We need a steering servo, with its arm, for our 1/8 electric buggy. It goes into new cars and sells as a spare, about 30,000 a year. We're a car brand and have it built under contract, so I'd like to pay no more than €7 ex works. The maker moulds plastics and cuts small gears. Their finest gear hob is module 0.3, and their moulds can't hold a seat's position closer than a 0.12 mm zone.

It has to stall at 9 kg·cm (0.883 N·m) on 6 V, turn 60° in 0.16 s unloaded, and hold 1.5 kg at the outer stud for long stretches. Pulses of 1 to 2 ms at 50 Hz should give 45° each way, with at least 80° available for wider pulses. Keep slop at the arm under 1.5°. The car runs outdoors in dust, grit and splashes from wet grass. Total weight should be 80 g at most.

In our car it lies on its side with the shaft horizontal, 10.5 mm above the chassis floor. Two 3 mm screws come up through the floor, 47.75 mm apart, and the shaft sits 10 mm to one side of their middle. The steering link has a 3 mm ball stud at 20.5 mm from the shaft, or at 16 mm for another set-up. Its seat is 26.8 mm in front of the floor screws, and the ball's centre 4 mm further. There is room for 65 mm along the screws, 35 mm up and 55 mm front to back, not counting the arm's sweep and the lead. The bare servo must also fit standard mounts: a 42 × 22 mm opening with a cutout for the lead, four 3 mm screws on 49 × 10 mm, the 25-tooth 5.9 mm spline with an M3 screw, and a 300 mm lead with the usual three-way plug at 2.54 mm.

## Design

## What the link asks of the shaft

Stall torque gives 0.883 / 0.0205 = 43 N at the outer stud and 0.883 / 0.016 = 55 N at the inner one. A level link pulls harder as the arm swings: at 45° of steering the inner stud takes 55 / cos 45° = 78 N, the worst case for bearings and mount with pulses of 1 to 2 ms. At 80° it would be 55 / cos 80° = 317 N, far beyond the bearings, so the buyer must say whether the link is ever loaded there. Holding 1.5 kg at the outer stud takes 1.5 × 9.81 × 0.0205 = 0.30 N·m, a third of stall. That is the duty for motor heat and tooth wear.

Turning 60° in 0.16 s is 62.5 rpm. A small brushed motor that runs free at 16,900 rpm needs 270:1.

## Folding 270:1 into a standard case

The mount's opening sets a body of 41 × 21 mm, which leaves 38.7 × 18.7 mm inside the gearbox.

| Choice | Alternative | Why it loses |
|---|---|---|
| Four gear stages | Three, at 6.5:1 each | A 65-tooth wheel at module 0.3 is 19.9 mm over its tips; the room is 18.7 mm wide |
| Gears stacked on two pins | Each stage on its own axis, in a row | Centres of 38.25 mm, plus motor and output gear radii, make 55.6 mm; the room is 38.7 mm long |
| Steel last stage | Acetal | 104 N / (3.6 × 0.5 × 0.35) is about 165 MPa at the tooth root; acetal yields near 65 MPa |
| Brushed motor | Brushless | Six power transistors in place of four, and the rotor's position to track; the €7 aim decides |
| Separate mounting bridge | Feet moulded on the case | Feet that reach the floor screws would not pass the 42 × 22 mm opening |

The motor stands upright at the end away from the shaft. The first and third gears turn on a centre pin, 11.25 mm from the shaft. The second turns on an outer pin 9 mm further on, directly over the motor. Motor and gears then need 8.5 + 20.25 + 8.8 = 37.6 mm.

The outer pin needs a support exactly where the motor pinion comes up. A tower on the deck carries it and has a window for the first wheel. The second wheel is a hat that turns around the tower.

## Torque from motor to arm

The stages are 10:50, 10:50, 10:35 and 11:34. Behind its lead, fuse and transistors the motor stalls at 5.08 mN·m, so the output gets 5.08 × 270 × 0.65 = 0.892 N·m at an assumed 65% efficiency. The shaft seal takes an estimated 0.002 N·m of it, which leaves 0.89 N·m.

| Axis | Stall torque | Module | Teeth |
|---|---|---|---|
| Motor | 5.1 mN·m | 0.3 | brass on brass |
| First gear | 0.023 N·m | 0.3 | quenched and tempered steel |
| Second gear | 0.10 N·m | 0.4 | the same |
| Third gear | 0.32 N·m | 0.5 | case-hardened steel |
| Output | 0.883 N·m | – | – |

I estimate 660 MPa on the last flanks at the lasting torque, so these are hardened to 58 HRC. The two stages before it see about 470 and 600 MPa, which bar at 30 HRC can take without a hardening step.

Each wheel is pressed on its pinion. The pinion's teeth run on through a turned-down stub and grip the wheel like a knurl, so there is no key or brazing to pay for.

The output spline has a module of 5.9 / 25 = 0.24, finer than any hob here. The output gear is therefore metal injection moulded with its teeth, spline and stop lug in one piece. The bearing seats are ground afterwards.

## Holding and measuring the output shaft

Two ball bearings stand 8.3 mm apart: 6 × 10 × 3 in the top case, and 5 × 9 × 3 inside the gear, on a spigot of the deck. With 78 N along the case at the ball, and 104 N across it at the teeth, which also push apart with 38 N, the upper bearing carries about 190 N and the lower 155 N. Static ratings are near 220 and 170 N, so the supplier's figures must be confirmed. At the spigot's root, 155 N × 1.5 mm / 10.7 mm³ = 22 MPa, where glass-filled PBT breaks near 130 MPa at room temperature. The sum leaves out the sharp root, heat and fatigue, which have to be worked out before release.

Outer rings are pressed in and inner rings slide on, so no fitting force passes through the balls.

The potentiometer hangs under the deck, in line with the shaft. A nylon key, tight in the gear and on the potentiometer's flatted shaft, keeps play out of the feedback. The driven range is ±90° and the hard stops are at ±97°. The 220° track reaches 13° past each stop. At a stop, 138 N on 4.6 mm² is 30 MPa.

## Gear centres across two mouldings

Pins and shaft are held by both the middle and the top case. Two dowels beside the last mesh, one in a round socket and one in a slot, set one moulding on the other. Every seat has a 0.12 mm zone from them, the closest that the moulds hold. The lips at that seam have 0.15 mm of play, so they don't fight the dowels. Knurled brass bushes carry the hardened 1.5 mm pins.

## Reaching the chassis and the link

The bridge straddles the case behind the ears. Four of the car's screws go through the ears into its legs, and the two floor screws go into its feet. At 45° the inner stud is 21.8 mm above the floor, so 78 N pulls a floor screw with 78 × 21.8 / 47.75 = 36 N and shears each with about 64 N. The threads have 7 mm of depth. In the ears, 78 × 20 / 49 = 32 N per end gives about 6 MPa at the root.

The stud's seat is level with the tip of the spline, but the hub must rise above the tip to hold its screw. The arm is therefore cranked 3 mm toward the case. It clears the label by 0.5 mm.

## Keeping splashes out

Without seals, water would pass the 0.25 mm around the shaft and the lips, which have up to 0.15 mm of play.

The upper bearing therefore has rubber seals (MR106-2RS) in place of plain shields. Its outer ring is pressed in, grease fills the 0.01 mm under its inner ring, and the horn screw's thread lock closes the hole through the shaft.

A bead of soft, non-setting sealing compound runs around both seams, on the inner side of the case screws. The boot's neck is 0.3 mm taller than its opening, so the cover squeezes it tight, and the same compound fills the grooves between the lead's cores. It is free of silicone, whose vapour would foul the motor's brushes.

## Board, lead and heat

One board lies across the motor's back, and the motor's tabs are soldered straight into it. This saves two wires. A foam pad presses the board against the motor. The potentiometer's three wires have a loop of slack, so the board can lie beside the case for soldering. A soft boot, squeezed by the cover, holds the lead.

At 0.30 N·m the motor draws about 0.52 A and heats with 0.52² × 3.75 = 1.0 W. At stall the servo takes 9 W.

If the controller's program or a transistor fails, those 9 W go on heating a blocked motor in a closed case, which could start a fire. The current is then no higher than at any normal stall, so a plain fuse would not notice. A thermal fuse in the supply lies across the motor's can and opens for good at 115 °C. A dab of epoxy carries the heat over to it. Its legs are bent down into the board, and 8 mm of leg between solder and body keep the soldering heat away.

## Pieces and how they are made

| Piece | Material | Process |
|---|---|---|
| Middle case, top case, bottom cover | PBT-GF30, which takes up little water, so seats stay put | Injection moulded; drafted walls of about 1 to 2 mm |
| Bridge, horn | PA6-GF30, tough under knocks | Injection moulded; slides for the bridge's cross holes |
| Output gear | 16MnCr5 | Metal injection moulded, tapped, hardened, ground |
| Third pinion | 16MnCr5 | Turned, hobbed, case-hardened |
| First and second pinions, second and third wheels | 42CrMo4 | Turned, hobbed |
| Motor pinion, first wheel | Brass C360 | Turned, hobbed |
| Four pin bushes | Brass C360 | Turned, knurled |
| Drive key; cable boot | PA6; TPE | Injection moulded |
| Board | FR4 | Etched, placed, soldered |
| Foam pad; label | Foam; PET | Die-cut |

Motor, thermal fuse, potentiometer, bearings, pins, screws and lead are bought. Moulding suits 30,000 a year, and all gears but the output gear are cut from bar.

## Building and opening it

1. Press the wheels on their pinions, and bushes and upper bearing into the mouldings. Set the outer pin and screw in the potentiometer.
2. Slide the first gear into the tower's window and drop in the centre pin.
3. Solder the fuse into the board. Push the motor up onto its peg and bond it. Thread the boot on the lead with sealing compound between the cores, and solder the wires. Put epoxy on the fuse, then push the board up and solder it to the motor.
4. Fit the second gear, the output gear with its key and lower bearing, and the third gear, and grease them.
5. Grease the shaft, lay sealing compound on both seams, and close with the top case, the cover and four 28 mm screws.
6. Add label, bridge, horn and horn screw.

For service, the horn comes off first; the same four screws then open the gearbox, and the upper three gears lift out by hand. Closing it again takes a new bead of compound.

## Against the brief

| Target | Verdict |
|---|---|
| 0.883 N·m stall | Not shown: calculated 0.89 N·m with fuse and shaft seal, a thin margin that is gone below 64.5% efficiency; to be tested, and the motor made stronger if it falls short |
| 60° in 0.16 s | Narrowly missed: calculated 0.16 s without any drag; the shaft seal's costs 0.2% of the speed, gear friction and run-up cost more, and there is nothing to spare. It takes a faster motor with no less stall torque; to be tested |
| 1.5 kg held for long | To be tested for heat |
| 45° and 80° each way | Missed until the controller's program is written: it has to turn 90° per millisecond from 1.5 ms, so that 1 to 2 ms give 45° each way and 0.61 to 2.39 ms give 80°. The mechanism gives 90° |
| Slop under 1.5° | Estimated 1.2°, of which 0.5° is tooth backlash; to be tested |
| 65 × 35 × 55 mm | Met: 55 × 28.8 × 48 mm |
| 80 g | About 70 g; to be weighed |
| Chassis, link and standard mount | Met: foot holes 47.75 mm apart, shaft 10.5 mm up and 10 mm off their middle, stud seat 26.8 mm in front; body 41 × 21 mm, ear holes on 49 × 10 mm, 25-tooth 5.9 mm spline with M3 |
| Lead and plug | Met: bought lead, 300 mm, three-way plug at 2.54 mm |
| Dust and grit | Lips, collar and boot cover the gaps; to be tested |
| Splashes | The shaft, both seams and the lead's exit are sealed; to be tested |
| €7 | Not costed: moulds, bought parts and the output gear have to be quoted; brushed motor, toothed press fits and soldered motor tabs serve it |

These weak spots stay open:
- With moulded seats, an estimated 3% of a lot will run tight in the last mesh. It needs more backlash, as far as the slop allows, or sorting.
- At stall the first three stages exceed what their flanks bear for long, so blocked steering wears them. The controller's program must ease the motor then.
- No clutch protects the gears from shocks through the link. We have to ask whether the car has a servo saver; if not, it needs one.
- At centre the arm stands 3.6° off upright, which the driver trims out until the horn's spline socket is moulded 3.6° further round.

Open points, to be settled before release:
- The fuse must not open while the servo holds 1.5 kg on a hot day. The heat test has to show how warm the can gets, and whether 115 °C is the right rating.
- The shaft seal's drag of 2 mN·m is an estimate and has to be measured. Above 0.892 − 0.883 = 0.009 N·m, or 9 mN·m, the stall torque falls short and the servo needs a stronger motor.

design.py (build123d, millimetres) builds the pieces and their assembly, and ends with product, the parts list, where each made piece names the folder of its shop programs. Part 1 of 2:

FILE: design.py
"""Standard-size steering servo, 9 kg cm at 6 V, with its mounting bridge and cranked horn.

Servo frame: x along the case toward the output, y across it, z along the shaft from the base.
The servo lies on its side, as it does in the car.
"""
import math

from build123d import *


# ---- Case
CASE_L, CASE_W, CASE_R = 41, 21, 1
WALL, DRAFT, ROOT_R = 1.2, 0.5, 0.4  # ROOT_R rounds the inside corners
COVER_TOP = 3.2  # lower seam
DECK_UNDER, DECK_TOP = 21.2, 22.7  # the deck's top is the upper seam
ROOF, CEILING, ROOF_STEP, ROOF_R = 35.3, 34, 0.6, 0.5
SEAM_INSET = (DECK_TOP - COVER_TOP) * math.tan(math.radians(DRAFT))
SEAM_L, SEAM_W = CASE_L - 2 * SEAM_INSET, CASE_W - 2 * SEAM_INSET
TOP_WALL = 1  # at the seam
LIP, LIP_H, LIP_PLAY = 0.8, 0.8, 0.05  # the lips that close the seams and locate the cover
TOP_LIP_PLAY = 0.15  # the top case is located by its dowels alone
DOWEL_X, DOWEL_Y, DOWEL_D, DOWEL_H = 3.2, 8.5, 1.5, 1.2  # moulded on the deck, beside the last mesh
DOWEL_PLAY, DOWEL_SLOT, DOWEL_BOSS_D = 0.02, 0.15, 3.3  # one socket is round, the other a slot
FLOOR, COVER_DRAFT, COVER_R = 1.4, 2, 1
NOTCH, NOTCH_DEPTH = 4.6, 1.7  # for the heads of the case screws
SCREW_X, SCREW_Y, SCREW_D, SCREW_L = 18.2, 8.2, 2, 28
POST_R, SCREW_CLEAR, SCREW_WAIST, SCREW_PILOT, PILOT_END = 2, 2.3, 2.2, 1.7, 33

# ---- Ears: the standard servo's four holes on 49 x 10
EAR_SPAN, EAR_W, EAR_Z, EAR_T, EAR_R, EAR_EDGE_R = 55, 19.4, 27, 2.5, 1.2, 0.3
EAR_PITCH_X, EAR_PITCH_Y, EAR_HOLE, EAR_SLOT = 49, 10, 4.4, 2.6
GUSSET_W, GUSSET_H, GUSSET_TIP = 1.2, 1.9, 0.2

# ---- Raised pad, boss and collar on the roof
OUTPUT_X = 10
PAD_END, PAD_W, PAD_TOP, PAD_WALL, PAD_DRAFT = -14.7, 18, 37.3, 1, 2
PAD_CEILING = 36.2
LAND_END, LAND_TOP, LOBE_D = -2.4, 37.6, 4.6  # the label's land stands over the pad, and ends in a round lobe
BOSS_D, COLLAR_D, COLLAR_TOP = 19.4, 13, 38.5
COLLAR_HOLE, COLLAR_RELIEF_D, COLLAR_RELIEF = 6.5, 7.8, 0.2  # the collar covers the bearing's gap against grit
MARK_X, MARK_D, MARK_DEPTH = -16.7, 1.2, 0.15  # the moulder's dimple in the roof
LABEL_X, LABEL_L, LABEL_W, LABEL_R, LABEL_T = -8.5, 11.4, 17, 1, 0.1

# ---- Gear train: module, pinion's teeth, wheel's teeth, each gear's share of the backlash; 270 : 1 in all
STAGE_1 = (0.3, 10, 50, 0.03)  # the finest hob is module 0.3
STAGE_2 = (0.3, 10, 50, 0.03)
STAGE_3 = (0.4, 10, 35, 0.03)
STAGE_4 = (0.5, 11, 34, 0.02)
PRESSURE_ANGLE, SHIFT, TIP_TRIM = 20, 0.4, 0.1  # in modules: pinions are shifted out, wheels in; pinions' tips are shortened for a sound land
# Flanks of the last stage bear 660 MPa at the lasting torque and are case-hardened; those of the third and second stage bear
# 600 and 470 MPa, and are cut from 42CrMo4 bar that comes quenched and tempered to 30 HRC
CASE_HRC, CASE_DEPTH = 58, 0.08
CENTRE_X = OUTPUT_X - STAGE_4[0] * (STAGE_4[1] + STAGE_4[2]) / 2
MOTOR_X = CENTRE_X - STAGE_1[0] * (STAGE_1[1] + STAGE_1[2]) / 2  # the outer pin stands over the motor
PIN_D, CENTRE_PIN_L, OUTER_PIN_L = 1.5, 13.8, 9.8  # needle rollers, DIN 5402
RUNNING_BORE, PRESS_BORE, SLIP_BORE = 1.52, 1.48, 1.51  # reamed, for a pin or shaft of 1.5
GRIPPED_BORE = 1.53  # the running bore of a pinion under a steel wheel, whose grip narrows it
EDGE = 0.15  # lead-in chamfers
BRASS_GRIP, STEEL_GRIP, HARD_GRIP = 0.06, 0.04, 0.08  # a pinion's toothed stub is so much over its wheel's bore; the hardened stub bites in
# Pinions: length of the full teeth, length of the turned-down stub, the wheel's bore, the grip
PINION_1, PINION_2, PINION_3 = (2.45, 1.3, 3.2, BRASS_GRIP), (3, 1.9, 4.2, STEEL_GRIP), (4, 2.55, 5.8, HARD_GRIP)
MOTOR_PINION_L, WHEEL_1_T, WHEEL_2_T, WHEEL_3_T, OUTPUT_T = 2, 1.2, 1.5, 2.5, 3.6
HAT_D, HAT_BORE, HAT_H, HAT_ROOM = 9.6, 7.8, 5.55, 3.85  # the second wheel covers the tower
# Heights of the undersides
MOTOR_PINION_Z, GEAR_1_Z, GEAR_2_Z, GEAR_3_Z, OUTPUT_Z = 23.4, 24, 29.45, 27.8, 27.8

# ---- Pin seats
SEAT_POSITION = 0.12  # the zone in which every seat of the gearbox lies, from the dowels: the closest that a mould holds
BUSH_D, BUSH_L, BUSH_FLANGE_D, BUSH_FLANGE_T, BUSH_GRIP = 3, 1.5, 4.2, 0.4, 0.03
BUSH_BOSS_D, LOWER_BUSH_SEAT, UPPER_BUSH_SEAT = 4.8, 23.55, 34.95
TOWER_D, TOWER_SHOULDER, TOWER_TOP, OUTER_PIN_Z, PIN_CLEAR = 7.2, 26.8, 29, 26.35, 1.7
WINDOW_X, WINDOW_TOP, WINDOW_D, SHUT_OFF = 1, 25.65, 7.8, 3  # the first wheel reaches into the tower

# ---- Output shaft
SHAFT_TOP, SHOULDER_D, SHAFT_ROOT_R, SPLINE_Z, OUTPUT_HUB_D = 43, 7, 0.4, 38.4, 12
SPLINE_TEETH, SPLINE_D, SPLINE_ROOT, SPLINE_LAND, SPLINE_LEAD = 25, 5.9, 5.3, 0.15, 0.3  # the 25T servo spline
THREAD_D, THREAD_PITCH, THREAD_DEPTH = 3, 0.5, 6
UPPER_BEARING, LOWER_BEARING = (6, 10, 3), (5, 9, 3)  # MR106-2RS, which seals the shaft, and MR95ZZ
UPPER_BEARING_Z, LOWER_BEARING_Z, END_PLAY = 34.6, 26.3, 0.1  # the shaft stands on the lower bearing
SHOULDER_Z = UPPER_BEARING_Z - END_PLAY
BEARING_BOSS_D, BEARING_GRIP, RELIEF_D, RELIEF_DEPTH = 12.4, 0.02, 7, 0.3
# Outer rings are pressed in and inner rings slide on, so that no fitting force passes through the balls
JOURNAL_D, SEAT_D, SPIGOT_D = UPPER_BEARING[0] - 0.01, LOWER_BEARING[1] - 0.01, LOWER_BEARING[0] - 0.02
KEY_D, KEY_FLAT, KEY_L, SOCKET_DEPTH = 4.6, 3.9, 2.4, 2.6  # a D outside and inside: the key fits one way only
KEY_GRIP, KEY_BAND = 0.09, 0.04  # the key is pressed into its socket; both are held to the band, each way
KEY_BORE_PLAY, KEY_BORE_GRIP = 0.25, 0.08  # across: the bore stays free of the potentiometer's shaft, and its crush ribs are tight
KEY_RIB_D, KEY_RIB_Y, KEY_RIB_ANGLE = 0.5, 0.75, 135  # two ribs on the flat, two on the round
TRAVEL, OVERTRAVEL = 90, 7  # each way: the controller's range, and what is left from there to the stop
STOP_RADII, STOP_ANGLE, STOP_TOP = (5.4, 7.4), 18, 34.1  # the lug on the output gear
STOP_RIB_RADIUS, STOP_RIB_BACK, STOP_RIB_Z = 5.2, 4.4, 31.8  # the shoulders that it meets
PEDESTAL_D, SPIGOT_L, PEDESTAL_BORE = 6.2, 2.9, 2.8
RIB_T, DECK_RIB_H = 1.2, 3.1

# ---- Motor and potentiometer
MOTOR_D, MOTOR_L, MOTOR_CAP, MOTOR_BOSS_D, MOTOR_BOSS_H, MOTOR_REAR_H = 17, 16, 1.5, 5, 1.4, 0.8
TAB_Y, TAB_W, TAB_T, TAB_L = 6.2, 1.5, 0.3, 2.6
CRADLE_PLAY, CRADLE_T, CRADLE_Z, CRADLE_ANGLE = 0.05, 1, 12, 50
MOTOR_PEG_X, MOTOR_PEG_D, MOTOR_PEG_H, PEG_PLAY = -5.5, 2, 1, 0.06  # a peg in the can's one face hole sets its tabs and takes its torque
POT_L, POT_W, POT_H, POT_COLLAR_D, POT_COLLAR_H = 11, 8.5, 5.6, 4, 3
POT_SHAFT_D, POT_FLAT, POT_FLAT_Z, POT_SHAFT_TOP = 2.5, 1.8, 29.3, 31.9
LUG_X, LUG_PITCH, LUG_W, LUG_T, LUG_L = 4.7, 2.5, 1, 0.3, 2
POT_PEG_AT, POT_PEG_D, POT_PEG_H = (4.4, 2.8), 1.5, 1.5  # its peg enters the deck one way only
POT_EAR_W, POT_EAR_T, POT_SCREW_Y, POT_SCREW_L, POT_SCREW_HEAD, POT_BLOCK_W = 4.8, 1.2, 6.6, 6, 4.5, 4.4
POT_GAP = 0.2  # the body hangs clear of deck and blocks, so that the screws clamp its ears alone
POT_Z, POT_BLOCK_H = DECK_UNDER - POT_GAP, POT_GAP + POT_H - POT_EAR_T

# ---- Board and its pad
BOARD_L, BOARD_W, BOARD_T, BOARD_CORNER, BOARD_R = 36.4, 16.4, 0.8, 2.3, 0.6
BOARD_TOP = DECK_UNDER - MOTOR_L - MOTOR_REAR_H
BOARD_RIB_X, BOARD_RIB_Y, LEDGE_X, LEDGE_GAP = 4, 7.5, 14, 0.2
TAB_SLOT = (1.9, 0.7)
# The thermal fuse lies across the motor's can, on legs from the board; epoxy fills the play
FUSE_D, FUSE_L, FUSE_PLAY, FUSE_H, FUSE_LEG, FUSE_LEG_Y, FUSE_KINK = 2.5, 9, 0.05, 5.1, 0.5, 7, 1.2
FUSE_X = MOTOR_X + (MOTOR_D + FUSE_D) / 2 + FUSE_PLAY
LEAD_PAD_X, LEAD_PAD_PITCH, LEAD_HOLE = 16.1, 1.7, 0.8
SENSOR_PAD_X, SENSOR_PAD_Y, SENSOR_PAD_PITCH, SENSOR_HOLE = 8.1, -6.3, 1.8, 0.7
FOAM_X, FOAM_L, FOAM_W, FOAM_T, FOAM_R = -13.7, 8, 9, 3.2, 1
# The slack of the potentiometer's wires, which lets the board lie beside the case for soldering:
# x, y, z of the white wire, and the step from it to the red one
SENSOR_LOOP = [(15.7, 3.9, 7.7, 1.1, 0.2), (12.2, 5.6, 6.4, 0.1, 1.3), (9.7, 5.3, 7.8, 0.4, 1.8), (7.9, -1.7, 12.2, -0.8, 3.3)]

# ---- Boot, lead and plug
WIRE_D, SENSOR_WIRE_D, LEAD_Z = 1.3, 0.8, 2.9
BOOT_END, BOOT_ROOT, BOOT_TIP = 26, (7, 3.6), (5.8, 2.8)
BOOT_OPENING, BOOT_FLANGE_W, BOOT_FLANGE_T = (5.6, 2.6), 7.6, 0.8
BOOT_NECK = (BOOT_OPENING[0], BOOT_OPENING[1] + 0.3)  # the cover squeezes the neck onto the lead
PLUG_L, PLUG_W, PLUG_T, PLUG_PITCH = 14.2, 7.7, 2.6, 2.54  # the JR servo plug, for 0.64 square pins
PLUG_BAND_L, PLUG_BAND, PLUG_KEY = 5, 0.15, 0.6
SOCKET_W, SOCKET_BOX_L, SOCKET_CRIMP_L, PLUG_FRONT, PLUG_MOUTH = 1.7, 7, 5, 1, 1
PLUG_AT, PLUG_TILT, PLUG_TURN = (58, 36.5, 17), 18, 3
# The red core's way through the hank: x, y, z, and the direction in which the brown core lies beside it
HANK = [
    (30, 1, 9, 4, -3, -9), (32.5, 3, 9.5, 6, -3, -7), (35, 6, 10, 8, -1, -6), (36.5, 10, 12, 8, 1, -5),
    (37.5, 14.5, 14, 8, 2, -5), (38.5, 19.5, 16, 9, 1, -4), (40.5, 25.5, 17, 9, -2, -2), (44, 33, 16.5, 9, -5, 0),
    (48, 40, 16.5, 8, -6, 2), (50.5, 43.5, 17, 8, -6, 2), (50, 44, 19, 8, -6, 2), (47.5, 41, 20.5, 8, -6, 2),
    (44, 36, 20.5, 8, -6, 2), (39.5, 29, 20.5, 8, -6, 2), (36, 24, 20.5, 8, -6, 2), (32, 19.5, 21, 8, -6, 2),
    (30.5, 15.5, 20.5, 8, -6, 2), (31.5, 15, 18.5, 8, -6, 2), (34, 18.5, 18, 8, -6, 2), (38, 25.5, 18, 8, -6, 2),
    (42, 33, 18.5, 8, -6, 2), (44, 36.5, 17.5, 8, -6, 2), (43, 36, 16, 8, -6, 2), (39.5, 29.5, 15.5, 6, -5, 6),
    (34.5, 23, 14.5, 3, -2, 9), (30, 18, 14, 0, 1, 10), (28, 14, 14.5, 0, 3, 10), (30.5, 12.5, 14, 0, 3, 10),
    (35, 15.5, 13, -1, 4, 9), (40, 21, 13.5, -5, 5, 8), (43, 24, 16, -7, 6, 5), (43.5, 24, 20.5, 4, 9, -1),
    (40.5, 25.5, 24, 4, 9, -1), (37, 28, 23, 4, 9, -1), (35.5, 29.5, 18.5, 4, 9, -1), (38.5, 29, 15, 4, 9, -1),
    (43, 28, 15.5, 4, 9, -1), (45, 28.5, 19.5, 4, 9, -1), (43.5, 31, 23.5, 4, 9, -1), (40, 33.5, 23, 4, 9, -1),
    (38.5, 34.5, 19, 4, 9, -1), (41, 34.5, 15, 4, 9, -1), (45.5, 33.5, 15.5, 4, 9, -1), (47.5, 33.5, 19, 4, 9, -1),
    (46, 35.5, 22.5, 4, 9, -1), (42.5, 38, 22.5, 4, 9, -1), (41, 39, 18.5, 4, 9, -1), (43.5, 38, 15, 4, 9, -1),
    (50, 39.5, 14.5, 0, 10, 2), (53, 38.5, 16, 0, 10, 2),
]

# ---- Bridge
BRIDGE_L, BRIDGE_DEPTH, BRIDGE_TOP, BRIDGE_UNDER = 54.5, 14, 18.3, 13.2
BRIDGE_TOP_L, SHOULDER_Y, SHOULDER_R, KNEE_R, BRIDGE_EDGE_R, BRIDGE_BACK_R = 43, 10, 3.5, 2, 1.2, 0.5
LUG_ROOT, LUG_REACH, LUG_TOP, LUG_NOSE_R, LUG_EDGE_R, LUG_BLEND_R = 30, 7.6, 16.5, 4, 1, 10
LUG_RIB_W, LUG_RIB_FLARE, LUG_RIB_ROOT, LUG_RIB_NOSE, LUG_RIB_REACH = 3.6, 1.4, 18, 17.3, 6.2
GATE_MARK_Z, GATE_MARK_D, GATE_PIP_D, GATE_MARK_DEPTH = 18.7, 2.2, 1.2, 0.3
PILOT_D, PILOT_DEPTH, FOOT_HOLE_Z, FOOT_HOLE_DEPTH = 2.5, 7.5, 16.2, 7  # for the car's 3 mm screws
LEG_PLAY = 0.15  # between each leg and the case
BRIDGE_WALL, BEAM_POCKETS, LEG_POCKET_W = 2, 4, 3.2  # coring

# ---- Horn
HORN_BACK, ARM_BACK, ARM_FACE, PLATE_BACK, PLATE_FACE, HORN_FACE = 39, 41, 43, 43.8, 46, 48
HUB_D, RECESS_D, RECESS_FLOOR, PLATE_D, HORN_DRAFT, HORN_EDGE_R = 9.2, 6.6, 44.5, 12.6, 1.5, 0.5
ARM_REACH, ARM_TIP_W, ARM_CROWN, ARM_CORNER_R, ARM_BOSS_W, ARM_BOSS_BACK = 24, 8.4, 2, 1.5, 6.8, 38.2
CRANK_FRONT, CRANK_BACK = (4.8, 10.3), (3, 8.6)
ARM_WEB = 1.6  # behind the crank
HORN_HOLES, HORN_HOLE_D, HORN_SINK_D = (16, 20.5), 2.6, 3.6
HUB_BLEND_R, RECESS_EDGE_R = 0.5, 0.3
HORN_SCREW_L, HORN_SCREW_CLEAR = 6, 3.2
SPLINE_GRIP = 0.02  # the socket is so much under the spline: a push fit without play
HORN_ANGLE = 360 / SPLINE_TEETH / 4  # the nearest that the spline comes to upright

UP = (Align.CENTER, Align.CENTER, Align.MIN)
DOWN = (Align.CENTER, Align.CENTER, Align.MAX)
CORNERS = [(sx * SCREW_X, sy * SCREW_Y) for sx in (1, -1) for sy in (1, -1)]


# ---------------------------------------------------------------- shared outlines

def level(z, x=0, y=0):
    """The plane across the shaft at height z."""
    return Plane(origin=(x, y, z))


def lean(height, angle=DRAFT):
    """How far a drafted wall leans over its height."""
    return height * math.tan(math.radians(angle))


def polar(radius, degrees):
    return Vector(radius * math.cos(math.radians(degrees)), radius * math.sin(math.radians(degrees)))


def disc(diameter, z, x=0, y=0):
    with BuildSketch(level(z, x, y)) as outline:
        Circle(diameter / 2)
    return outline.sketch


def oblong(length, width, z, x=0, y=0, radius=0):
    with BuildSketch(level(z, x, y)) as outline:
        RectangleRounded(length, width, radius) if radius else Rectangle(length, width)
    return outline.sketch


def drafted(outline, height, angle=DRAFT, along=(0, 0, 1), end_radius=0):
    """An extrusion whose walls lean in as it leaves its outline; a negative height runs against the direction."""
    way = Vector(along) * math.copysign(1, height)
    with BuildPart() as prism:
        extrude(outline, abs(height), dir=way)
        walls = [face for face in prism.faces() if abs(face.normal_at().dot(way)) < 0.5]
        draft(walls, Plane(outline.face().center(), z_dir=way), angle)
        if end_radius:
            fillet(prism.faces().sort_by(Axis((0, 0, 0), way))[-1].edges(), end_radius)
    return prism.part


def half_section(points):
    """The section of a round piece, from (radius, z) corners."""
    with BuildSketch(Plane.XZ) as outline:
        Polygon(*points, align=None)
    return outline.sketch


def room_outline(length, width, z, post=POST_R):
    """The inside of a case part, round its four screw posts."""
    with BuildSketch(level(z)) as outline:
        Rectangle(length, width)
        with GridLocations(2 * (SCREW_X + post), 2 * (SCREW_Y + post), 2, 2):
            RectangleRounded(4 * post, 4 * post, POST_R, mode=Mode.SUBTRACT)
    return outline.sketch


def pad_outline(inset, z):
    """The label pad, running into the round boss."""
    with BuildSketch(level(z)) as outline:
        with Locations(((PAD_END + inset + OUTPUT_X) / 2, 0)):
            RectangleRounded(OUTPUT_X - PAD_END - inset, PAD_W - 2 * inset, 0.8)
        with Locations((OUTPUT_X, 0)):
            Circle(BOSS_D / 2 - inset)
    return outline.sketch


def tip_diameter(stage, count):
    """Of the stage's pinion or wheel, by its count of teeth."""
    return stage[0] * (count + 2 + 2 * shift_of(stage, count) - 2 * TIP_TRIM * (count == stage[1]))


def shift_of(stage, count):
    return SHIFT if count == stage[1] else -SHIFT


def gear_outline(stage, count, z=0):
    """Involute teeth, the first on +x."""
    module, shift, alpha = stage[0], shift_of(stage, count), math.radians(PRESSURE_ANGLE)
    pitch = module * count / 2
    base, tip, root = pitch * math.cos(alpha), tip_diameter(stage, count) / 2, pitch - module * (1.25 - shift)
    thickness = module * (math.pi / 2 + 2 * shift * math.tan(alpha)) - stage[3]

    def half_tooth(radius):
        roll = math.acos(min(1, base / radius))
        return math.degrees(thickness / (2 * pitch) + math.tan(alpha) - alpha - math.tan(roll) + roll)

    foot, step, edges = max(base, root), 360 / count, []
    for middle in (k * step for k in range(count)):
        for side in (-1, 1):
            flank = [polar(r, middle + side * half_tooth(r)) for r in (foot, foot + 0.4 * (tip - foot), tip)]
            edges.append(Edge.make_three_point_arc(*flank))
            if foot > root:
                edges.append(Edge.make_line(polar(root, middle + side * half_tooth(foot)), flank[0]))
        edges.append(Edge.make_three_point_arc(*(polar(tip, middle + s * half_tooth(tip)) for s in (-1, 0, 1))))
        gap = (half_tooth(foot), step / 2, step - half_tooth(foot))
        edges.append(Edge.make_three_point_arc(*(polar(root, middle + a) for a in gap)))
    return level(z) * Face(Wire(edges))


def spline_corners(grip=0, turn=0):
    """The serrations of the output shaft, the first tooth on +x."""
    step, land = 360 / SPLINE_TEETH, math.degrees(SPLINE_LAND / SPLINE_D)
    tooth = ((SPLINE_ROOT, land - step / 2), (SPLINE_D, -land), (SPLINE_D, land), (SPLINE_ROOT, step / 2 - land))
    return [polar((d - grip) / 2, turn + k * step + a) for k in range(SPLINE_TEETH) for d, a in tooth]


def spline_outline(z, grip=0, turn=0):
    with BuildSketch(level(z)) as outline:
        Polygon(*spline_corners(grip, turn), align=None)
    return outline.sketch


def flatted_outline(diameter, over_flat, z, more=0):
    """A D with its flat toward +x, larger across by more."""
    with BuildSketch(level(z)) as outline:
        Circle((diameter + more) / 2)
        with Locations((over_flat - (diameter - more) / 2, 0)):
            Rectangle(diameter, diameter, align=(Align.MIN, Align.CENTER), mode=Mode.SUBTRACT)
    return outline.sketch


def peg(diameter, z, height, x=0, y=0):
    """A locating peg with its lead-in; a negative height hangs down."""
    with BuildPart() as pin:
        extrude(disc(diameter, z, x, y), height)
        chamfer(pin.faces().sort_by(Axis.Z)[-1 if height > 0 else 0].edges(), 0.3)
    return pin.part


def boot_notch(side):
    """The section of the opening for the boot: in the middle case (1) or the cover (-1)."""
    width, height = BOOT_OPENING
    floor = LEAD_Z + side * height / 2
    mouth = width / 2 + lean(abs(floor - COVER_TOP) + 1, SHUT_OFF)
    with BuildSketch(Plane.YZ.offset(CASE_L / 2 - WALL - 0.2)) as outline:
        corners = [(-width / 2, floor), (width / 2, floor), (mouth, COVER_TOP - side), (-mouth, COVER_TOP - side)]
        Polygon(*corners[::-side], align=None)
    return outline.sketch


def tower_room():
    """The seat of the motor's boss, and the window through deck and tower in which the first wheel meets the motor pinion."""
    height = WINDOW_TOP - DECK_UNDER
    with BuildSketch(level(DECK_UNDER, MOTOR_X)) as outline:
        Circle(WINDOW_D / 2)
        with Locations((WINDOW_X - lean(height, SHUT_OFF), 0)):
            Rectangle(WINDOW_D, WINDOW_D, align=(Align.MAX, Align.CENTER), mode=Mode.SUBTRACT)
    with BuildPart() as room:
        add(drafted(disc(MOTOR_BOSS_D + CRADLE_PLAY, DECK_UNDER, MOTOR_X), height))
        add(drafted(outline.sketch, height, SHUT_OFF))
    return room.part


# ---------------------------------------------------------------- case

def land_outline():
    """The label's land, with the lobe at its end."""
    with BuildSketch(level(ROOF)) as outline:
        with Locations(((PAD_END + LAND_END) / 2, 0)):
            RectangleRounded(LAND_END - PAD_END, PAD_W, 0.8)
        with Locations((LAND_END, 0)):
            Circle(LOBE_D / 2)
    return outline.sketch


def stop_outline(side, reach, z):
    """A shoulder for the stop lug, out to y = reach. Its face is radial, so that the lug meets it flat."""
    angle = TRAVEL + OVERTRAVEL + STOP_ANGLE / 2
    inner, outer = polar(STOP_RIB_RADIUS, angle), polar(reach / math.sin(math.radians(angle)), angle)
    corners = [(inner.X, inner.Y), (outer.X, reach), (-STOP_RIB_BACK, reach), (-STOP_RIB_BACK, inner.Y)]
    with BuildSketch(level(z, OUTPUT_X)) as outline:
        Polygon(*[(x, side * y) for x, y in corners[::side]], align=None)
    return outline.sketch


def gear_room():
    """The inside of the top case, round the screw posts and the bosses of the dowels."""
    with BuildPart() as room:
        add(drafted(room_outline(SEAM_L - 2 * TOP_WALL, SEAM_W - 2 * TOP_WALL, DECK_TOP), CEILING - DECK_TOP, end_radius=ROOT_R))
        add(drafted(pad_outline(PAD_WALL, CEILING), PAD_CEILING - CEILING, PAD_DRAFT))
        for side in (1, -1):
            with BuildSketch(level(DECK_TOP, DOWEL_X, side * (DOWEL_Y + DOWEL_BOSS_D / 2)), mode=Mode.PRIVATE) as boss:
                SlotCenterToCenter(DOWEL_BOSS_D, DOWEL_BOSS_D, rotation=90)
            add(drafted(boss.sketch, PAD_TOP - DECK_TOP, -DRAFT), mode=Mode.SUBTRACT)
    return room.part


def make_top_case():
    bearing_top = UPPER_BEARING_Z + UPPER_BEARING[2]
    with BuildPart() as case:
        # Skirt and walls, parted at the underside of the ears
        waist = oblong(CASE_L, CASE_W, EAR_Z, radius=CASE_R)
        add(drafted(waist, ROOF - EAR_Z, end_radius=ROOF_R))
        add(drafted(waist, DECK_TOP - EAR_Z, math.degrees(math.atan2(SEAM_INSET, EAR_Z - DECK_TOP))))
        with Locations((0, CASE_W / 2, ROOF), (0, -CASE_W / 2, ROOF)):
            Box(CASE_L, 2 * ROOF_STEP, 2 * ROOF_STEP, mode=Mode.SUBTRACT)
        # Ears with open holes and gussets
        with BuildPart():
            extrude(oblong(EAR_SPAN, EAR_W, EAR_Z, radius=EAR_R), EAR_T)
            fillet(faces().sort_by(Axis.Z)[-1].edges(), EAR_EDGE_R)
            with BuildSketch(level(EAR_Z)):
                with GridLocations(EAR_PITCH_X, EAR_PITCH_Y, 2, 2):
                    Circle(EAR_HOLE / 2)
                with GridLocations(EAR_SPAN, EAR_PITCH_Y, 2, 2):
                    Rectangle(EAR_SPAN - EAR_PITCH_X, EAR_SLOT)
            extrude(amount=EAR_T, mode=Mode.SUBTRACT)
        ear_top, root, tip = EAR_Z + EAR_T, CASE_L / 2 - 0.2, EAR_SPAN / 2 - EAR_EDGE_R
        with BuildSketch(Plane.XZ):
            Polygon((root, ear_top), (tip, ear_top), (tip, ear_top + GUSSET_TIP), (root, ear_top + GUSSET_H), align=None)
            mirror(about=Plane.YZ)
        extrude(amount=GUSSET_W / 2, both=True)
        # Pad, the label's land, boss and collar
        add(drafted(pad_outline(0, ROOF), PAD_TOP - ROOF, PAD_DRAFT))
        fillet(case.faces().sort_by(Axis.Z)[-1].edges(), 0.2)
        add(drafted(land_outline(), LAND_TOP - ROOF, PAD_DRAFT))
        add(drafted(disc(COLLAR_D, PAD_TOP, OUTPUT_X), COLLAR_TOP - PAD_TOP, PAD_DRAFT))
        fillet(case.faces().sort_by(Axis.Z)[-1].edges(), 0.3)
        extrude(disc(MARK_D, ROOF, MARK_X), -MARK_DEPTH, mode=Mode.SUBTRACT)
        add(gear_room(), mode=Mode.SUBTRACT)
        # Shoulders for the stop lug
        for side in (1, -1):
            extrude(stop_outline(side, SEAM_W / 2 - TOP_WALL / 2, STOP_RIB_Z), CEILING + 0.5 - STOP_RIB_Z)
            extrude(stop_outline(side, PAD_W / 2 - PAD_WALL / 4, CEILING + 0.5), PAD_CEILING - CEILING)
        # Sockets of the two dowels, cored up to the roof
        for side, slot in ((1, 0), (-1, DOWEL_SLOT)):
            with BuildSketch(level(DECK_TOP, DOWEL_X, side * DOWEL_Y)):
                width = DOWEL_D + DOWEL_PLAY
                SlotOverall(width + slot, width, rotation=90) if slot else Circle(width / 2)
            extrude(amount=DOWEL_H + 0.3, mode=Mode.SUBTRACT)
            add(drafted(disc(DOWEL_D - 0.1, DECK_TOP, DOWEL_X, side * DOWEL_Y), CEILING - DECK_TOP), mode=Mode.SUBTRACT)
        # Seats of the bearing and of two bushes
        extrude(disc(BEARING_BOSS_D, UPPER_BEARING_Z, OUTPUT_X), PAD_CEILING - UPPER_BEARING_Z)
        seat, relief = UPPER_BEARING[1] / 2 - BEARING_GRIP / 2, bearing_top + COLLAR_RELIEF
        pocket = [(0, UPPER_BEARING_Z), (seat + 0.3, UPPER_BEARING_Z), (seat, UPPER_BEARING_Z + 0.3), (seat, bearing_top),
                  (COLLAR_RELIEF_D / 2, bearing_top), (COLLAR_RELIEF_D / 2, relief), (COLLAR_HOLE / 2, relief), (COLLAR_HOLE / 2, COLLAR_TOP), (0, COLLAR_TOP)]
        revolve(Pos(OUTPUT_X, 0) * half_section(pocket), Axis((OUTPUT_X, 0, 0), (0, 0, 1)), mode=Mode.SUBTRACT)
        for x in (CENTRE_X, MOTOR_X):
            extrude(disc(BUSH_BOSS_D, UPPER_BUSH_SEAT, x), PAD_CEILING - UPPER_BUSH_SEAT)
            extrude(disc(BUSH_D, UPPER_BUSH_SEAT, x), BUSH_L, mode=Mode.SUBTRACT)
        # Pilot holes of the case screws
        with Locations(*[(x, y, DECK_TOP) for x, y in CORNERS]):
            taper = lean(PILOT_END - DECK_TOP) / 2
            Cone(SCREW_PILOT / 2 + taper, SCREW_PILOT / 2 - taper, PILOT_END - DECK_TOP, align=UP, mode=Mode.SUBTRACT)
            Cone(SCREW_CLEAR / 2, SCREW_PILOT / 2, 0.5, align=UP, mode=Mode.SUBTRACT)
    return case.part


def cradle_outline():
    """The curved wall and three ribs that hold the motor's can."""
    inner, reach = MOTOR_D / 2 + CRADLE_PLAY, CASE_W / 2 - WALL / 2
    knee = polar(inner + CRADLE_T / 2, CRADLE_ANGLE)
    with BuildSketch(level(DECK_UNDER, MOTOR_X)) as outline:
        Circle(inner + CRADLE_T)
        with Locations((knee.X, 0)):
            Rectangle(MOTOR_D, 2 * MOTOR_D, align=(Align.MIN, Align.CENTER), mode=Mode.INTERSECT)
            Rectangle(CRADLE_T, 2 * reach)
        Rectangle(CRADLE_T, 2 * reach)
        Rectangle(CASE_L / 2 - WALL / 2 + MOTOR_X, CRADLE_T, align=(Align.MAX, Align.CENTER))
        Circle(inner, mode=Mode.SUBTRACT)
    return outline.sketch


def make_middle_case():
    reach = CASE_W / 2 - WALL / 2
    with BuildPart() as case:
        add(drafted(oblong(CASE_L, CASE_W, COVER_TOP, radius=CASE_R), DECK_TOP - COVER_TOP))
        room = room_outline(CASE_L - 2 * WALL, CASE_W - 2 * WALL, COVER_TOP)
        add(drafted(room, DECK_UNDER - COVER_TOP, end_radius=ROOT_R), mode=Mode.SUBTRACT)
        extrude(boot_notch(1), 2 * WALL, dir=(1, 0, 0), mode=Mode.SUBTRACT)
        # Under the deck: cradle and peg for the motor, blocks and peg hole for the potentiometer, ribs for the board
        for wall in cradle_outline().faces():
            add(drafted(wall, CRADLE_Z - DECK_UNDER))
        add(peg(MOTOR_PEG_D - PEG_PLAY, DECK_UNDER, -MOTOR_PEG_H, MOTOR_X + MOTOR_PEG_X))
        extrude(disc(POT_PEG_D + PEG_PLAY, DECK_UNDER, OUTPUT_X + POT_PEG_AT[0], POT_PEG_AT[1]), DECK_TOP - DECK_UNDER, mode=Mode.SUBTRACT)
        block_w, rib_w = reach - POT_W / 2 - POT_GAP, reach - BOARD_RIB_Y
        for side in (1, -1):
            block = oblong(POT_BLOCK_W, block_w, DECK_UNDER, OUTPUT_X, side * (reach - block_w / 2))
            add(drafted(block, -POT_BLOCK_H))
            extrude(disc(SCREW_PILOT, DECK_UNDER - POT_BLOCK_H, OUTPUT_X, side * POT_SCREW_Y), POT_SCREW_L - POT_EAR_T + 0.5, mode=Mode.SUBTRACT)
            rib = oblong(WALL, rib_w, DECK_UNDER, BOARD_RIB_X, side * (reach - rib_w / 2))
            add(drafted(rib, BOARD_TOP - DECK_UNDER))
        # Lips behind the upper seam, and the dowels that set the top case's seats over the deck's
        lip_l, lip_w = SEAM_L - 2 * (TOP_WALL + TOP_LIP_PLAY), SEAM_W - 2 * (TOP_WALL + TOP_LIP_PLAY)
        with BuildSketch(level(DECK_TOP)):
            with GridLocations(1, lip_w - LIP, 1, 2):
                Rectangle(2 * (SCREW_X - POST_R) - 1, LIP)
            with GridLocations(lip_l - LIP, 1, 2, 1):
                Rectangle(LIP, 2 * (SCREW_Y - POST_R) - 1)
            with Locations((DOWEL_X, 0)):
                Rectangle(DOWEL_BOSS_D + 1, CASE_W, mode=Mode.SUBTRACT)
        extrude(amount=LIP_H)
        chamfer(case.edges().group_by(Axis.Z)[-1], 0.2)
        for side in (1, -1):
            add(peg(DOWEL_D, DECK_TOP, DOWEL_H, DOWEL_X, side * DOWEL_Y))
        # Tower of the outer pin and its bush, open toward the first wheel
        add(drafted(disc(TOWER_D, DECK_TOP, MOTOR_X), TOWER_SHOULDER - DECK_TOP))
        add(drafted(disc(BUSH_BOSS_D, TOWER_SHOULDER, MOTOR_X), TOWER_TOP - TOWER_SHOULDER))
        add(tower_room(), mode=Mode.SUBTRACT)
        extrude(disc(PIN_CLEAR, OUTER_PIN_Z, MOTOR_X), TOWER_TOP - OUTER_PIN_Z, mode=Mode.SUBTRACT)
        extrude(disc(BUSH_D, TOWER_TOP, MOTOR_X), -BUSH_L, mode=Mode.SUBTRACT)
        # Seat of the centre pin's bush
        extrude(disc(BUSH_BOSS_D, DECK_TOP, CENTRE_X), LOWER_BUSH_SEAT - DECK_TOP)
        extrude(disc(BUSH_D, LOWER_BUSH_SEAT, CENTRE_X), -BUSH_L, mode=Mode.SUBTRACT)
        # Ribbed pedestal of the lower bearing, bored for the potentiometer
        with BuildSketch(level(DECK_TOP, OUTPUT_X), mode=Mode.PRIVATE) as ribs:
            Rectangle(RIB_T, lip_w - 2 * LIP - 2)
            Rectangle(lip_l / 2 - LIP - 1 - OUTPUT_X, RIB_T, align=(Align.MIN, Align.CENTER))
        add(drafted(ribs.sketch, DECK_RIB_H))
        spigot, top = SPIGOT_D / 2, LOWER_BEARING_Z + SPIGOT_L
        pedestal = [(0, DECK_TOP), (PEDESTAL_D / 2, DECK_TOP), (PEDESTAL_D / 2 - 0.1, LOWER_BEARING_Z), (spigot, LOWER_BEARING_Z),
                    (spigot, top - 0.3), (spigot - 0.2, top), (0, top)]
        collar, step = (POT_COLLAR_D + PEG_PLAY) / 2, DECK_UNDER + POT_COLLAR_H
        bore = [(0, DECK_UNDER), (collar + 0.3, DECK_UNDER), (collar, DECK_UNDER + 0.3), (collar, step),
                (PEDESTAL_BORE / 2 + 0.1, step + 0.6), (PEDESTAL_BORE / 2, top), (0, top)]
        axis = Axis((OUTPUT_X, 0, 0), (0, 0, 1))
        revolve(Pos(OUTPUT_X, 0) * half_section(pedestal), axis)
        revolve(Pos(OUTPUT_X, 0) * half_section(bore), axis, mode=Mode.SUBTRACT)
        # The screws' holes narrow toward the middle, where two pins of the mould meet
        half = (DECK_TOP - COVER_TOP) / 2
        with Locations(*[(x, y, COVER_TOP + half) for x, y in CORNERS]):
            Cone(SCREW_WAIST / 2, SCREW_WAIST / 2 + lean(half), half, align=UP, mode=Mode.SUBTRACT)
            Cone(SCREW_WAIST / 2 + lean(half), SCREW_WAIST / 2, half, align=DOWN, mode=Mode.SUBTRACT)
    return case.part


def make_bottom_cover():
    lip_l, lip_w = CASE_L - 2 * (WALL + LIP_PLAY), CASE_W - 2 * (WALL + LIP_PLAY)
    with BuildPart() as cover:
        add(drafted(oblong(CASE_L, CASE_W, COVER_TOP, radius=CASE_R), -COVER_TOP, COVER_DRAFT))
        fillet(cover.faces().sort_by(Axis.Z)[0].edges(), COVER_R)
        with BuildSketch():
            with GridLocations(CASE_L, CASE_W, 2, 2):
                RectangleRounded(2 * NOTCH, 2 * NOTCH, POST_R)
        extrude(amount=NOTCH_DEPTH, mode=Mode.SUBTRACT)
        # Tray, with room for the boot's flange
        with BuildSketch(level(FLOOR)):
            Rectangle(lip_l - 2 * LIP, lip_w - 2 * LIP)
            Rectangle(CASE_L / 2 - WALL, lip_w / 2, align=(Align.MIN, Align.CENTER))
            with GridLocations(CASE_L, CASE_W, 2, 2):
                RectangleRounded(2 * (NOTCH + 1), 2 * (NOTCH + 1), POST_R + 1, mode=Mode.SUBTRACT)
        extrude(amount=COVER_TOP - FLOOR, mode=Mode.SUBTRACT)
        fillet(cover.edges().filter_by_position(Axis.Z, FLOOR - 0.01, FLOOR + 0.01), ROOT_R / 2)
        extrude(boot_notch(-1), 2 * WALL, dir=(1, 0, 0), mode=Mode.SUBTRACT)
        # Lips that locate it in the middle case
        with BuildSketch(level(COVER_TOP)):
            with GridLocations(1, lip_w - LIP, 1, 2):
                Rectangle(2 * (SCREW_X - POST_R - LIP_PLAY), LIP)
            with Locations((LIP / 2 - lip_l / 2, 0)):
                Rectangle(LIP, 2 * (SCREW_Y - POST_R) - 1)
        extrude(amount=LIP_H)
        chamfer(cover.edges().group_by(Axis.Z)[-1], 0.2)
        # Ledges under the free end of the board
        with BuildSketch(level(FLOOR, LEDGE_X)):
            Rectangle(WALL, lip_w - LIP)
            Rectangle(WALL, 2 * BOARD_RIB_Y, mode=Mode.SUBTRACT)
        extrude(amount=BOARD_TOP - BOARD_T - LEDGE_GAP - FLOOR)
        with Locations(*CORNERS):
            Cylinder(SCREW_CLEAR / 2, COVER_TOP, align=UP, mode=Mode.SUBTRACT)
    return cover.part


def make_label():
    with BuildPart() as label:
        extrude(oblong(LABEL_L, LABEL_W, 0, radius=LABEL_R), LABEL_T)
    return label.part


# ---------------------------------------------------------------- bridge and horn

def bridge_outline():
    """The arch, on its back face. The feet stand level with the side of the case."""
    foot, half = -CASE_W / 2, BRIDGE_L / 2
    inner = CASE_L / 2 + LEG_PLAY
    right = [(inner, BRIDGE_UNDER), (inner + lean(BRIDGE_UNDER - foot), foot), (half, foot),
             (half - lean(SHOULDER_Y - foot), SHOULDER_Y), (BRIDGE_TOP_L / 2, BRIDGE_TOP)]
    with BuildSketch(level(EAR_Z - BRIDGE_DEPTH)) as outline:
        Polygon(*right, *[(-x, y) for x, y in right[::-1]], align=None)
        for y, radius in ((BRIDGE_TOP, SHOULDER_R), (SHOULDER_Y, KNEE_R), (BRIDGE_UNDER, 1)):
            fillet(outline.vertices().filter_by_position(Axis.Y, y - 0.01, y + 0.01), radius)
    return outline.sketch


def bridge_lug():
    """The triangular lug, blended into the beam, with its centre rib."""
    root = EAR_Z - 1
    end, heel = CASE_L / 2 - 1, EAR_Z - 0.05
    with BuildPart() as lug:
        with BuildSketch(Plane.XZ.offset(-BRIDGE_UNDER)) as plan:
            right = [(end, root - 1), (end, heel), (LUG_ROOT / 2, heel)]
            Polygon(*right, (0, EAR_Z + LUG_REACH), *[(-x, z) for x, z in right[::-1]], align=None)
            fillet(plan.vertices().sort_by(Axis.Y)[-1], LUG_NOSE_R)
            fillet(plan.vertices().filter_by(lambda v: abs(abs(v.X) - LUG_ROOT / 2) < 0.01), LUG_BLEND_R)
        extrude(amount=BRIDGE_UNDER - LUG_TOP)
        rim = lug.faces().sort_by(Axis.Y)[-1].edges()
        fillet(rim.filter_by_position(Axis.Z, root + 0.1, EAR_Z + LUG_REACH), LUG_EDGE_R)
    with BuildPart() as rib:
        nose, low, half = EAR_Z + LUG_RIB_REACH, BRIDGE_UNDER + 1, LUG_RIB_W / 2
        with BuildSketch(Plane.XZ.offset(-low)) as plan:
            with BuildLine():
                Polyline((0, root), (half + LUG_RIB_FLARE, root), (half + LUG_RIB_FLARE, root + 0.4))
                flare = TangentArc((half, root + 3), (half + LUG_RIB_FLARE, root + 0.4), tangent=(0, -1))
                Polyline(flare @ 0, (half, nose), (0, nose))
                mirror(about=Plane.YZ)
            make_face()
            fillet(plan.vertices().group_by(Axis.Y)[-1].filter_by(lambda v: abs(v.X) > 1), 1)
        extrude(amount=BRIDGE_TOP - low, dir=(0, 1, 0))
        slope = Vector(0, LUG_RIB_REACH, LUG_RIB_ROOT - LUG_RIB_NOSE)
        split(bisect_by=Plane((0, LUG_RIB_ROOT, EAR_Z), z_dir=slope), keep=Keep.BOTTOM)
        crest = rib.faces().sort_by(Axis.Y)[-1].edges()
        fillet(crest.filter_by_position(Axis.Z, root + 0.5, nose + 1), 0.5)
    return [lug.part, rib.part]


def make_bridge():
    back, foot = EAR_Z - BRIDGE_DEPTH, -CASE_W / 2
    leg_x = (BRIDGE_L + CASE_L) / 4
    with BuildPart() as bridge:
        extrude(bridge_outline(), BRIDGE_DEPTH, dir=(0, 0, 1))
        for face, radius in ((-1, BRIDGE_EDGE_R), (0, BRIDGE_BACK_R)):
            rim = bridge.faces().sort_by(Axis.Z)[face].edges()
            fillet([e for e in rim if e.center().Y > foot + 0.1 and (e.center().Y > BRIDGE_UNDER + 1 or abs(e.center().X) > leg_x)], radius)
        add(bridge_lug())
        # The gate leaves a pip in a shallow dish
        with Locations(Plane.XZ.offset(-BRIDGE_TOP)), Locations((0, GATE_MARK_Z)):
            Cone(GATE_MARK_D / 2, GATE_MARK_D / 2 - GATE_MARK_DEPTH, GATE_MARK_DEPTH, align=UP, mode=Mode.SUBTRACT)
            Cylinder(GATE_PIP_D / 2, GATE_MARK_DEPTH, align=UP)
        # Pockets under the beam and behind the legs
        pitch = (CASE_L - BRIDGE_WALL) / BEAM_POCKETS
        plan = Plane.XZ.offset(-BRIDGE_UNDER) * oblong(pitch - BRIDGE_WALL, BRIDGE_DEPTH - 2 * BRIDGE_WALL, 0, y=EAR_Z - BRIDGE_DEPTH / 2, radius=1)
        pocket = drafted(plan, BRIDGE_TOP - BRIDGE_UNDER - BRIDGE_WALL, 1, along=(0, 1, 0), end_radius=ROOT_R)
        with GridLocations(pitch, 1, BEAM_POCKETS, 1):
            add(pocket, mode=Mode.SUBTRACT)
        for side in (1, -1):
            for y, height in ((0, 4), (EAR_PITCH_Y - 0.5, 3.4)):
                pocket = oblong(LEG_POCKET_W, height, back, side * (leg_x - 0.2), y, 1)
                add(drafted(pocket, BRIDGE_DEPTH - BRIDGE_WALL, 1, end_radius=ROOT_R), mode=Mode.SUBTRACT)
            pocket = oblong(LEG_POCKET_W, PILOT_D, back, side * (leg_x - 0.2), EAR_PITCH_Y / 2 - 0.2, 1)
            add(drafted(pocket, BRIDGE_DEPTH - PILOT_DEPTH - 1.5, 1, end_radius=ROOT_R), mode=Mode.SUBTRACT)
        # Pilot holes behind the ears and in the feet
        with Locations((0, 0, EAR_Z)), GridLocations(EAR_PITCH_X, EAR_PITCH_Y, 2, 2):
            Cylinder(PILOT_D / 2, PILOT_DEPTH, align=DOWN, mode=Mode.SUBTRACT)
        with Locations(Plane.XZ.offset(-foot)), Locations((leg_x, FOOT_HOLE_Z), (-leg_x, FOOT_HOLE_Z)):
            Cylinder(PILOT_D / 2, FOOT_HOLE_DEPTH, align=DOWN, mode=Mode.SUBTRACT)
    return bridge.part


def horn_outline():
    """Plate and arm, at the back of the arm."""
    corner = Vector(ARM_TIP_W / 2, ARM_REACH - ARM_CROWN)
    touch = polar(PLATE_D / 2, math.degrees(math.atan2(corner.Y, corner.X) - math.acos(PLATE_D / 2 / corner.length)))
    with BuildSketch(level(ARM_BACK)) as outline:
        with BuildLine():
            ThreePointArc((-touch.X, touch.Y), (0, -PLATE_D / 2), touch)
            Line(touch, corner)
            ThreePointArc(corner, (0, ARM_REACH), (-corner.X, corner.Y))
            Line((-corner.X, corner.Y), (-touch.X, touch.Y))
        make_face()
        fillet(outline.vertices().group_by(Axis.Y)[-1], ARM_CORNER_R)
    return outline.sketch


def behind_horn():
    """All that lies behind the cranked plate: its back is the parting."""
    far = 2 * ARM_REACH
    with BuildPart() as room:
        with BuildSketch(Plane.YZ):
            Polygon((-far, PLATE_BACK), (-far, 0), (far, 0), (far, ARM_BACK), (CRANK_BACK[1], ARM_BACK), (CRANK_BACK[0], PLATE_BACK), align=None)
        extrude(amount=far, both=True)
    return room.part


def make_horn():
    """Its origin is on the output's axis, at the base of the case; the arm points to +y."""
    near, far = -PLATE_D, ARM_REACH + 1
    with BuildPart() as horn:
        add(drafted(horn_outline(), PLATE_FACE + 1 - ARM_BACK, HORN_DRAFT))
        with BuildSketch(Plane.YZ) as front:
            Polygon((near, PLATE_FACE), (CRANK_FRONT[0], PLATE_FACE), (CRANK_FRONT[1], ARM_FACE), (far, ARM_FACE),
                    (far, HORN_FACE), (near, HORN_FACE), align=None)
            fillet(front.vertices().filter_by_position(Axis.X, *CRANK_FRONT), 1)
        extrude(amount=PLATE_D, both=True, mode=Mode.SUBTRACT)
        fillet([e for e in horn.edges() if e.bounding_box().min.Z > ARM_FACE - 0.01 and not (e.geom_type == GeomType.LINE and abs(e.center().X) < 0.01)], HORN_EDGE_R)
        add(behind_horn(), mode=Mode.SUBTRACT)
        # A boss behind the two holes, tied to the hub by a web
        boss_l = ARM_REACH - 0.1 - HORN_HOLES[0] + ARM_BOSS_W / 2
        with BuildSketch(level(ARM_BACK, y=ARM_REACH - 0.1 - boss_l / 2), mode=Mode.PRIVATE) as boss:
            SlotOverall(boss_l, ARM_BOSS_W, rotation=90)
        add(drafted(boss.sketch, ARM_BOSS_BACK - ARM_BACK, 2 * HORN_DRAFT))
        with BuildSketch(Plane.YZ):
            Polygon((0, HORN_BACK + 0.5), (HORN_HOLES[0], HORN_BACK + 0.5), (HORN_HOLES[0], ARM_BACK + 0.5), (CRANK_BACK[1], ARM_BACK + 0.5),
                    (CRANK_BACK[0], PLATE_BACK + 0.5), (0, PLATE_BACK + 0.5), align=None)
        extrude(amount=ARM_WEB / 2, both=True)
        # Hub, blended into the plate, with the recess for the screw's head
        hub, recess = HUB_D / 2, RECESS_D / 2
        toe = hub + HUB_BLEND_R + 0.1
        with BuildSketch(Plane.XZ) as section:
            Polygon((0, HORN_BACK), (hub - 0.1, HORN_BACK), (hub, PLATE_BACK), (hub, PLATE_FACE - 1), (toe, PLATE_FACE - 0.6), (toe, PLATE_FACE),
                    (hub, PLATE_FACE), (hub - 0.1, HORN_FACE), (0, HORN_FACE), align=None)
            fillet(section.vertices().sort_by_distance((hub, PLATE_FACE))[0], HUB_BLEND_R)
        revolve()
        fillet(horn.faces().sort_by(Axis.Z)[-1].edges(), HORN_EDGE_R)
        revolve(half_section([(0, HORN_BACK), (SPLINE_D / 2 + 0.2, HORN_BACK), (HORN_SCREW_CLEAR / 2, HORN_BACK + 1.5), (HORN_SCREW_CLEAR / 2, RECESS_FLOOR),
                              (recess - 0.1, RECESS_FLOOR), (recess, HORN_FACE), (0, HORN_FACE)]), mode=Mode.SUBTRACT)
        fillet(horn.faces().sort_by(Axis.Z)[-1].inner_wires()[0].edges(), RECESS_EDGE_R)
        extrude(spline_outline(HORN_BACK, SPLINE_GRIP, -HORN_ANGLE), SHAFT_TOP - HORN_BACK, mode=Mode.SUBTRACT)
        with Locations(*[(0, y, ARM_FACE) for y in HORN_HOLES]):
            CounterSinkHole(HORN_HOLE_D / 2, HORN_SINK_D / 2, ARM_FACE - ARM_BOSS_BACK, 90)
    return horn.part


# ---------------------------------------------------------------- gear train

def pinion_contour(stage, sizes, stub_below):
    """The turned blank of a compound gear's pinion, as (radius, z) from its underside."""
    teeth_l, stub_l, bore, grip = sizes
    tip, stub = tip_diameter(stage, stage[1]) / 2, (bore + grip) / 2
    length = teeth_l + stub_l
    contour = [(stub - EDGE, 0), (stub, EDGE), (stub, stub_l), (tip, stub_l), (tip, length - EDGE), (tip - EDGE, length)]
    return contour if stub_below else [(r, length - z) for r, z in contour[::-1]]


def pinion(stage, contour, bore):
    """The teeth run on through the stub, where they grip the wheel like a knurl."""
    length = contour[-1][1]
    tip = max(r for r, z in contour)
    blank = [(r + 0.01 * (r == tip), z) for r, z in contour]
    with BuildPart() as gear:
        extrude(gear_outline(stage, stage[1]), length, dir=(0, 0, 1))
        revolve(half_section([(bore / 2, 0), *blank, (bore / 2, length)]), mode=Mode.INTERSECT)
    return gear.part


def motor_pinion_contour():
    tip = tip_diameter(STAGE_1, STAGE_1[1]) / 2
    return [(tip, 0), (tip, MOTOR_PINION_L - EDGE), (tip - EDGE, MOTOR_PINION_L)]


def make_motor_pinion():
    return pinion(STAGE_1, motor_pinion_contour(), PRESS_BORE)


def make_first_pinion():
    return pinion(STAGE_2, pinion_contour(STAGE_2, PINION_1, True), RUNNING_BORE)


def make_second_pinion():
    return pinion(STAGE_3, pinion_contour(STAGE_3, PINION_2, True), GRIPPED_BORE)

def make_third_pinion():
    # Its bore is reamed before hardening and not honed after, since no stone is so small
    return pinion(STAGE_4, pinion_contour(STAGE_4, PINION_3, False), GRIPPED_BORE)


def flat_wheel(stage, thickness, bore):
    with BuildPart() as wheel:
        extrude(gear_outline(stage, stage[2]), thickness, dir=(0, 0, 1))
        Hole(bore / 2)
        chamfer(wheel.faces().sort_by(Axis.Z)[-1].inner_wires()[0].edges(), EDGE)
    return wheel.part


def make_first_wheel():
    return flat_wheel(STAGE_1, WHEEL_1_T, PINION_1[2])


def make_second_wheel():
    with BuildPart() as wheel:
        extrude(gear_outline(STAGE_2, STAGE_2[2]), WHEEL_2_T, dir=(0, 0, 1))
        Cylinder(HAT_D / 2, HAT_H, align=UP)
        Cylinder(HAT_BORE / 2, HAT_ROOM, align=UP, mode=Mode.SUBTRACT)
        Hole(PINION_2[2] / 2)
        chamfer(wheel.faces().sort_by(Axis.Z)[-1].edges(), EDGE)
    return wheel.part


def make_third_wheel():
    return flat_wheel(STAGE_3, WHEEL_3_T, PINION_3[2])


def output_gear(stock=0, thread_d=THREAD_D):
    """Its origin is in the middle of the wheel's underside. The blank has stock on both bearing seats, and a plain hole."""
    shoulder, spline, top = SHOULDER_Z - OUTPUT_Z, SPLINE_Z - OUTPUT_Z, SHAFT_TOP - OUTPUT_Z
    journal, seat, foot = JOURNAL_D / 2 + stock, SEAT_D / 2 - stock, LOWER_BEARING_Z - OUTPUT_Z
    floor = foot + LOWER_BEARING[2]
    socket, core = floor + RELIEF_DEPTH, (THREAD_D - THREAD_PITCH) / 2
    with BuildPart() as gear:
        extrude(gear_outline(STAGE_4, STAGE_4[2]), OUTPUT_T, dir=(0, 0, 1))
        extrude(disc(OUTPUT_HUB_D, 0), foot)
        revolve(half_section([(0, OUTPUT_T), (SHOULDER_D / 2, OUTPUT_T), (SHOULDER_D / 2, shoulder), (journal, shoulder),
                              (journal, spline - 0.3), (SPLINE_D / 2 - 0.1, spline), (0, spline)]))
        fillet(gear.edges().filter_by(GeomType.CIRCLE).filter_by(lambda e: abs(e.radius - SHOULDER_D / 2) < 0.01 and e.is_closed).sort_by(Axis.Z)[0], SHAFT_ROOT_R)
        extrude(spline_outline(spline - 0.3), top - spline + 0.3)
        lead = SPLINE_D / 2 - SPLINE_LEAD - 0.05
        revolve(half_section([(lead, top), (lead + 1, top - 1), (lead + 1, top)]), mode=Mode.SUBTRACT)
        # Stop lug, with radial faces
        with BuildSketch(Plane.XZ.rotated((0, 0, -STOP_ANGLE / 2))):
            with Locations((STOP_RADII[0], OUTPUT_T)):
                Rectangle(STOP_RADII[1] - STOP_RADII[0], STOP_TOP - OUTPUT_Z - OUTPUT_T, align=(Align.MIN, Align.MIN))
        revolve(revolution_arc=STOP_ANGLE)
        # Bearing seat, key socket and the thread of the horn screw
        revolve(half_section([(0, foot), (SEAT_D / 2 + 0.3, foot), (seat, foot + 0.3 + stock), (seat, floor), (RELIEF_D / 2, floor), (RELIEF_D / 2, socket),
                              (core, socket), (core, top), (0, top)]), mode=Mode.SUBTRACT)
        extrude(flatted_outline(KEY_D, KEY_FLAT, socket), SOCKET_DEPTH, mode=Mode.SUBTRACT)
        extrude(disc(thread_d, top), -THREAD_DEPTH, mode=Mode.SUBTRACT)
    return gear.part


def make_output_gear():
    # Moulded steel in place of a hobbed gear, since no hob is as fine as the spline
    return output_gear()


def make_drive_key():
    """Its two flats are parallel, so it works either way up. Crush ribs leave no play between output and potentiometer."""
    rib_radius = (POT_SHAFT_D - KEY_BORE_GRIP + KEY_RIB_D) / 2
    rib_x = rib_radius + POT_FLAT - POT_SHAFT_D
    with BuildPart() as key:
        extrude(flatted_outline(KEY_D, KEY_FLAT, 0, KEY_GRIP), KEY_L)
        chamfer(key.faces().sort_by(Axis.Z)[-1].edges(), 0.3)
        extrude(flatted_outline(POT_SHAFT_D, POT_FLAT, 0, KEY_BORE_PLAY), KEY_L, mode=Mode.SUBTRACT)
        for side in (1, -1):
            with Locations((rib_x, side * KEY_RIB_Y), polar(rib_radius, side * KEY_RIB_ANGLE)):
                Cylinder(KEY_RIB_D / 2, KEY_L, align=UP)
    return key.part


def bush_contour():
    """As (radius, z), from the face of the flange. The body stops short of its pocket's floor; its knurl is drawn plain"""
    body, length = (BUSH_D + BUSH_GRIP) / 2, BUSH_FLANGE_T + BUSH_L - 0.1
    return [(BUSH_FLANGE_D / 2, 0), (BUSH_FLANGE_D / 2, BUSH_FLANGE_T), (body, BUSH_FLANGE_T), (body, length - 0.2), (body - 0.2, length)]


def make_pin_bush():
    with BuildPart() as bush:
        revolve(half_section([(SLIP_BORE / 2, EDGE), (SLIP_BORE / 2 + EDGE, 0), *bush_contour(), (SLIP_BORE / 2, bush_contour()[-1][1])]))
    return bush.part


# ---------------------------------------------------------------- board, pad and boot

LEAD_PADS = [(LEAD_PAD_X, k * LEAD_PAD_PITCH) for k in (-1, 0, 1)]  # ground, 6 V, pulses
SENSOR_PADS = [(SENSOR_PAD_X + k * SENSOR_PAD_PITCH, SENSOR_PAD_Y) for k in (-1, 0, 1)]  # ground, wiper, 3.3 V
MOTOR_PADS = [(MOTOR_X, -TAB_Y), (MOTOR_X, TAB_Y)]
FUSE_PADS = [(FUSE_X, -FUSE_LEG_Y), (FUSE_X, FUSE_LEG_Y)]


def board_outline():
    with BuildSketch() as outline:
        Rectangle(BOARD_L, BOARD_W)
        with GridLocations(BOARD_L, BOARD_W, 2, 2):
            Rectangle(2 * BOARD_CORNER, 2 * BOARD_CORNER, mode=Mode.SUBTRACT)
        fillet(outline.vertices(), BOARD_R)
    return outline.sketch
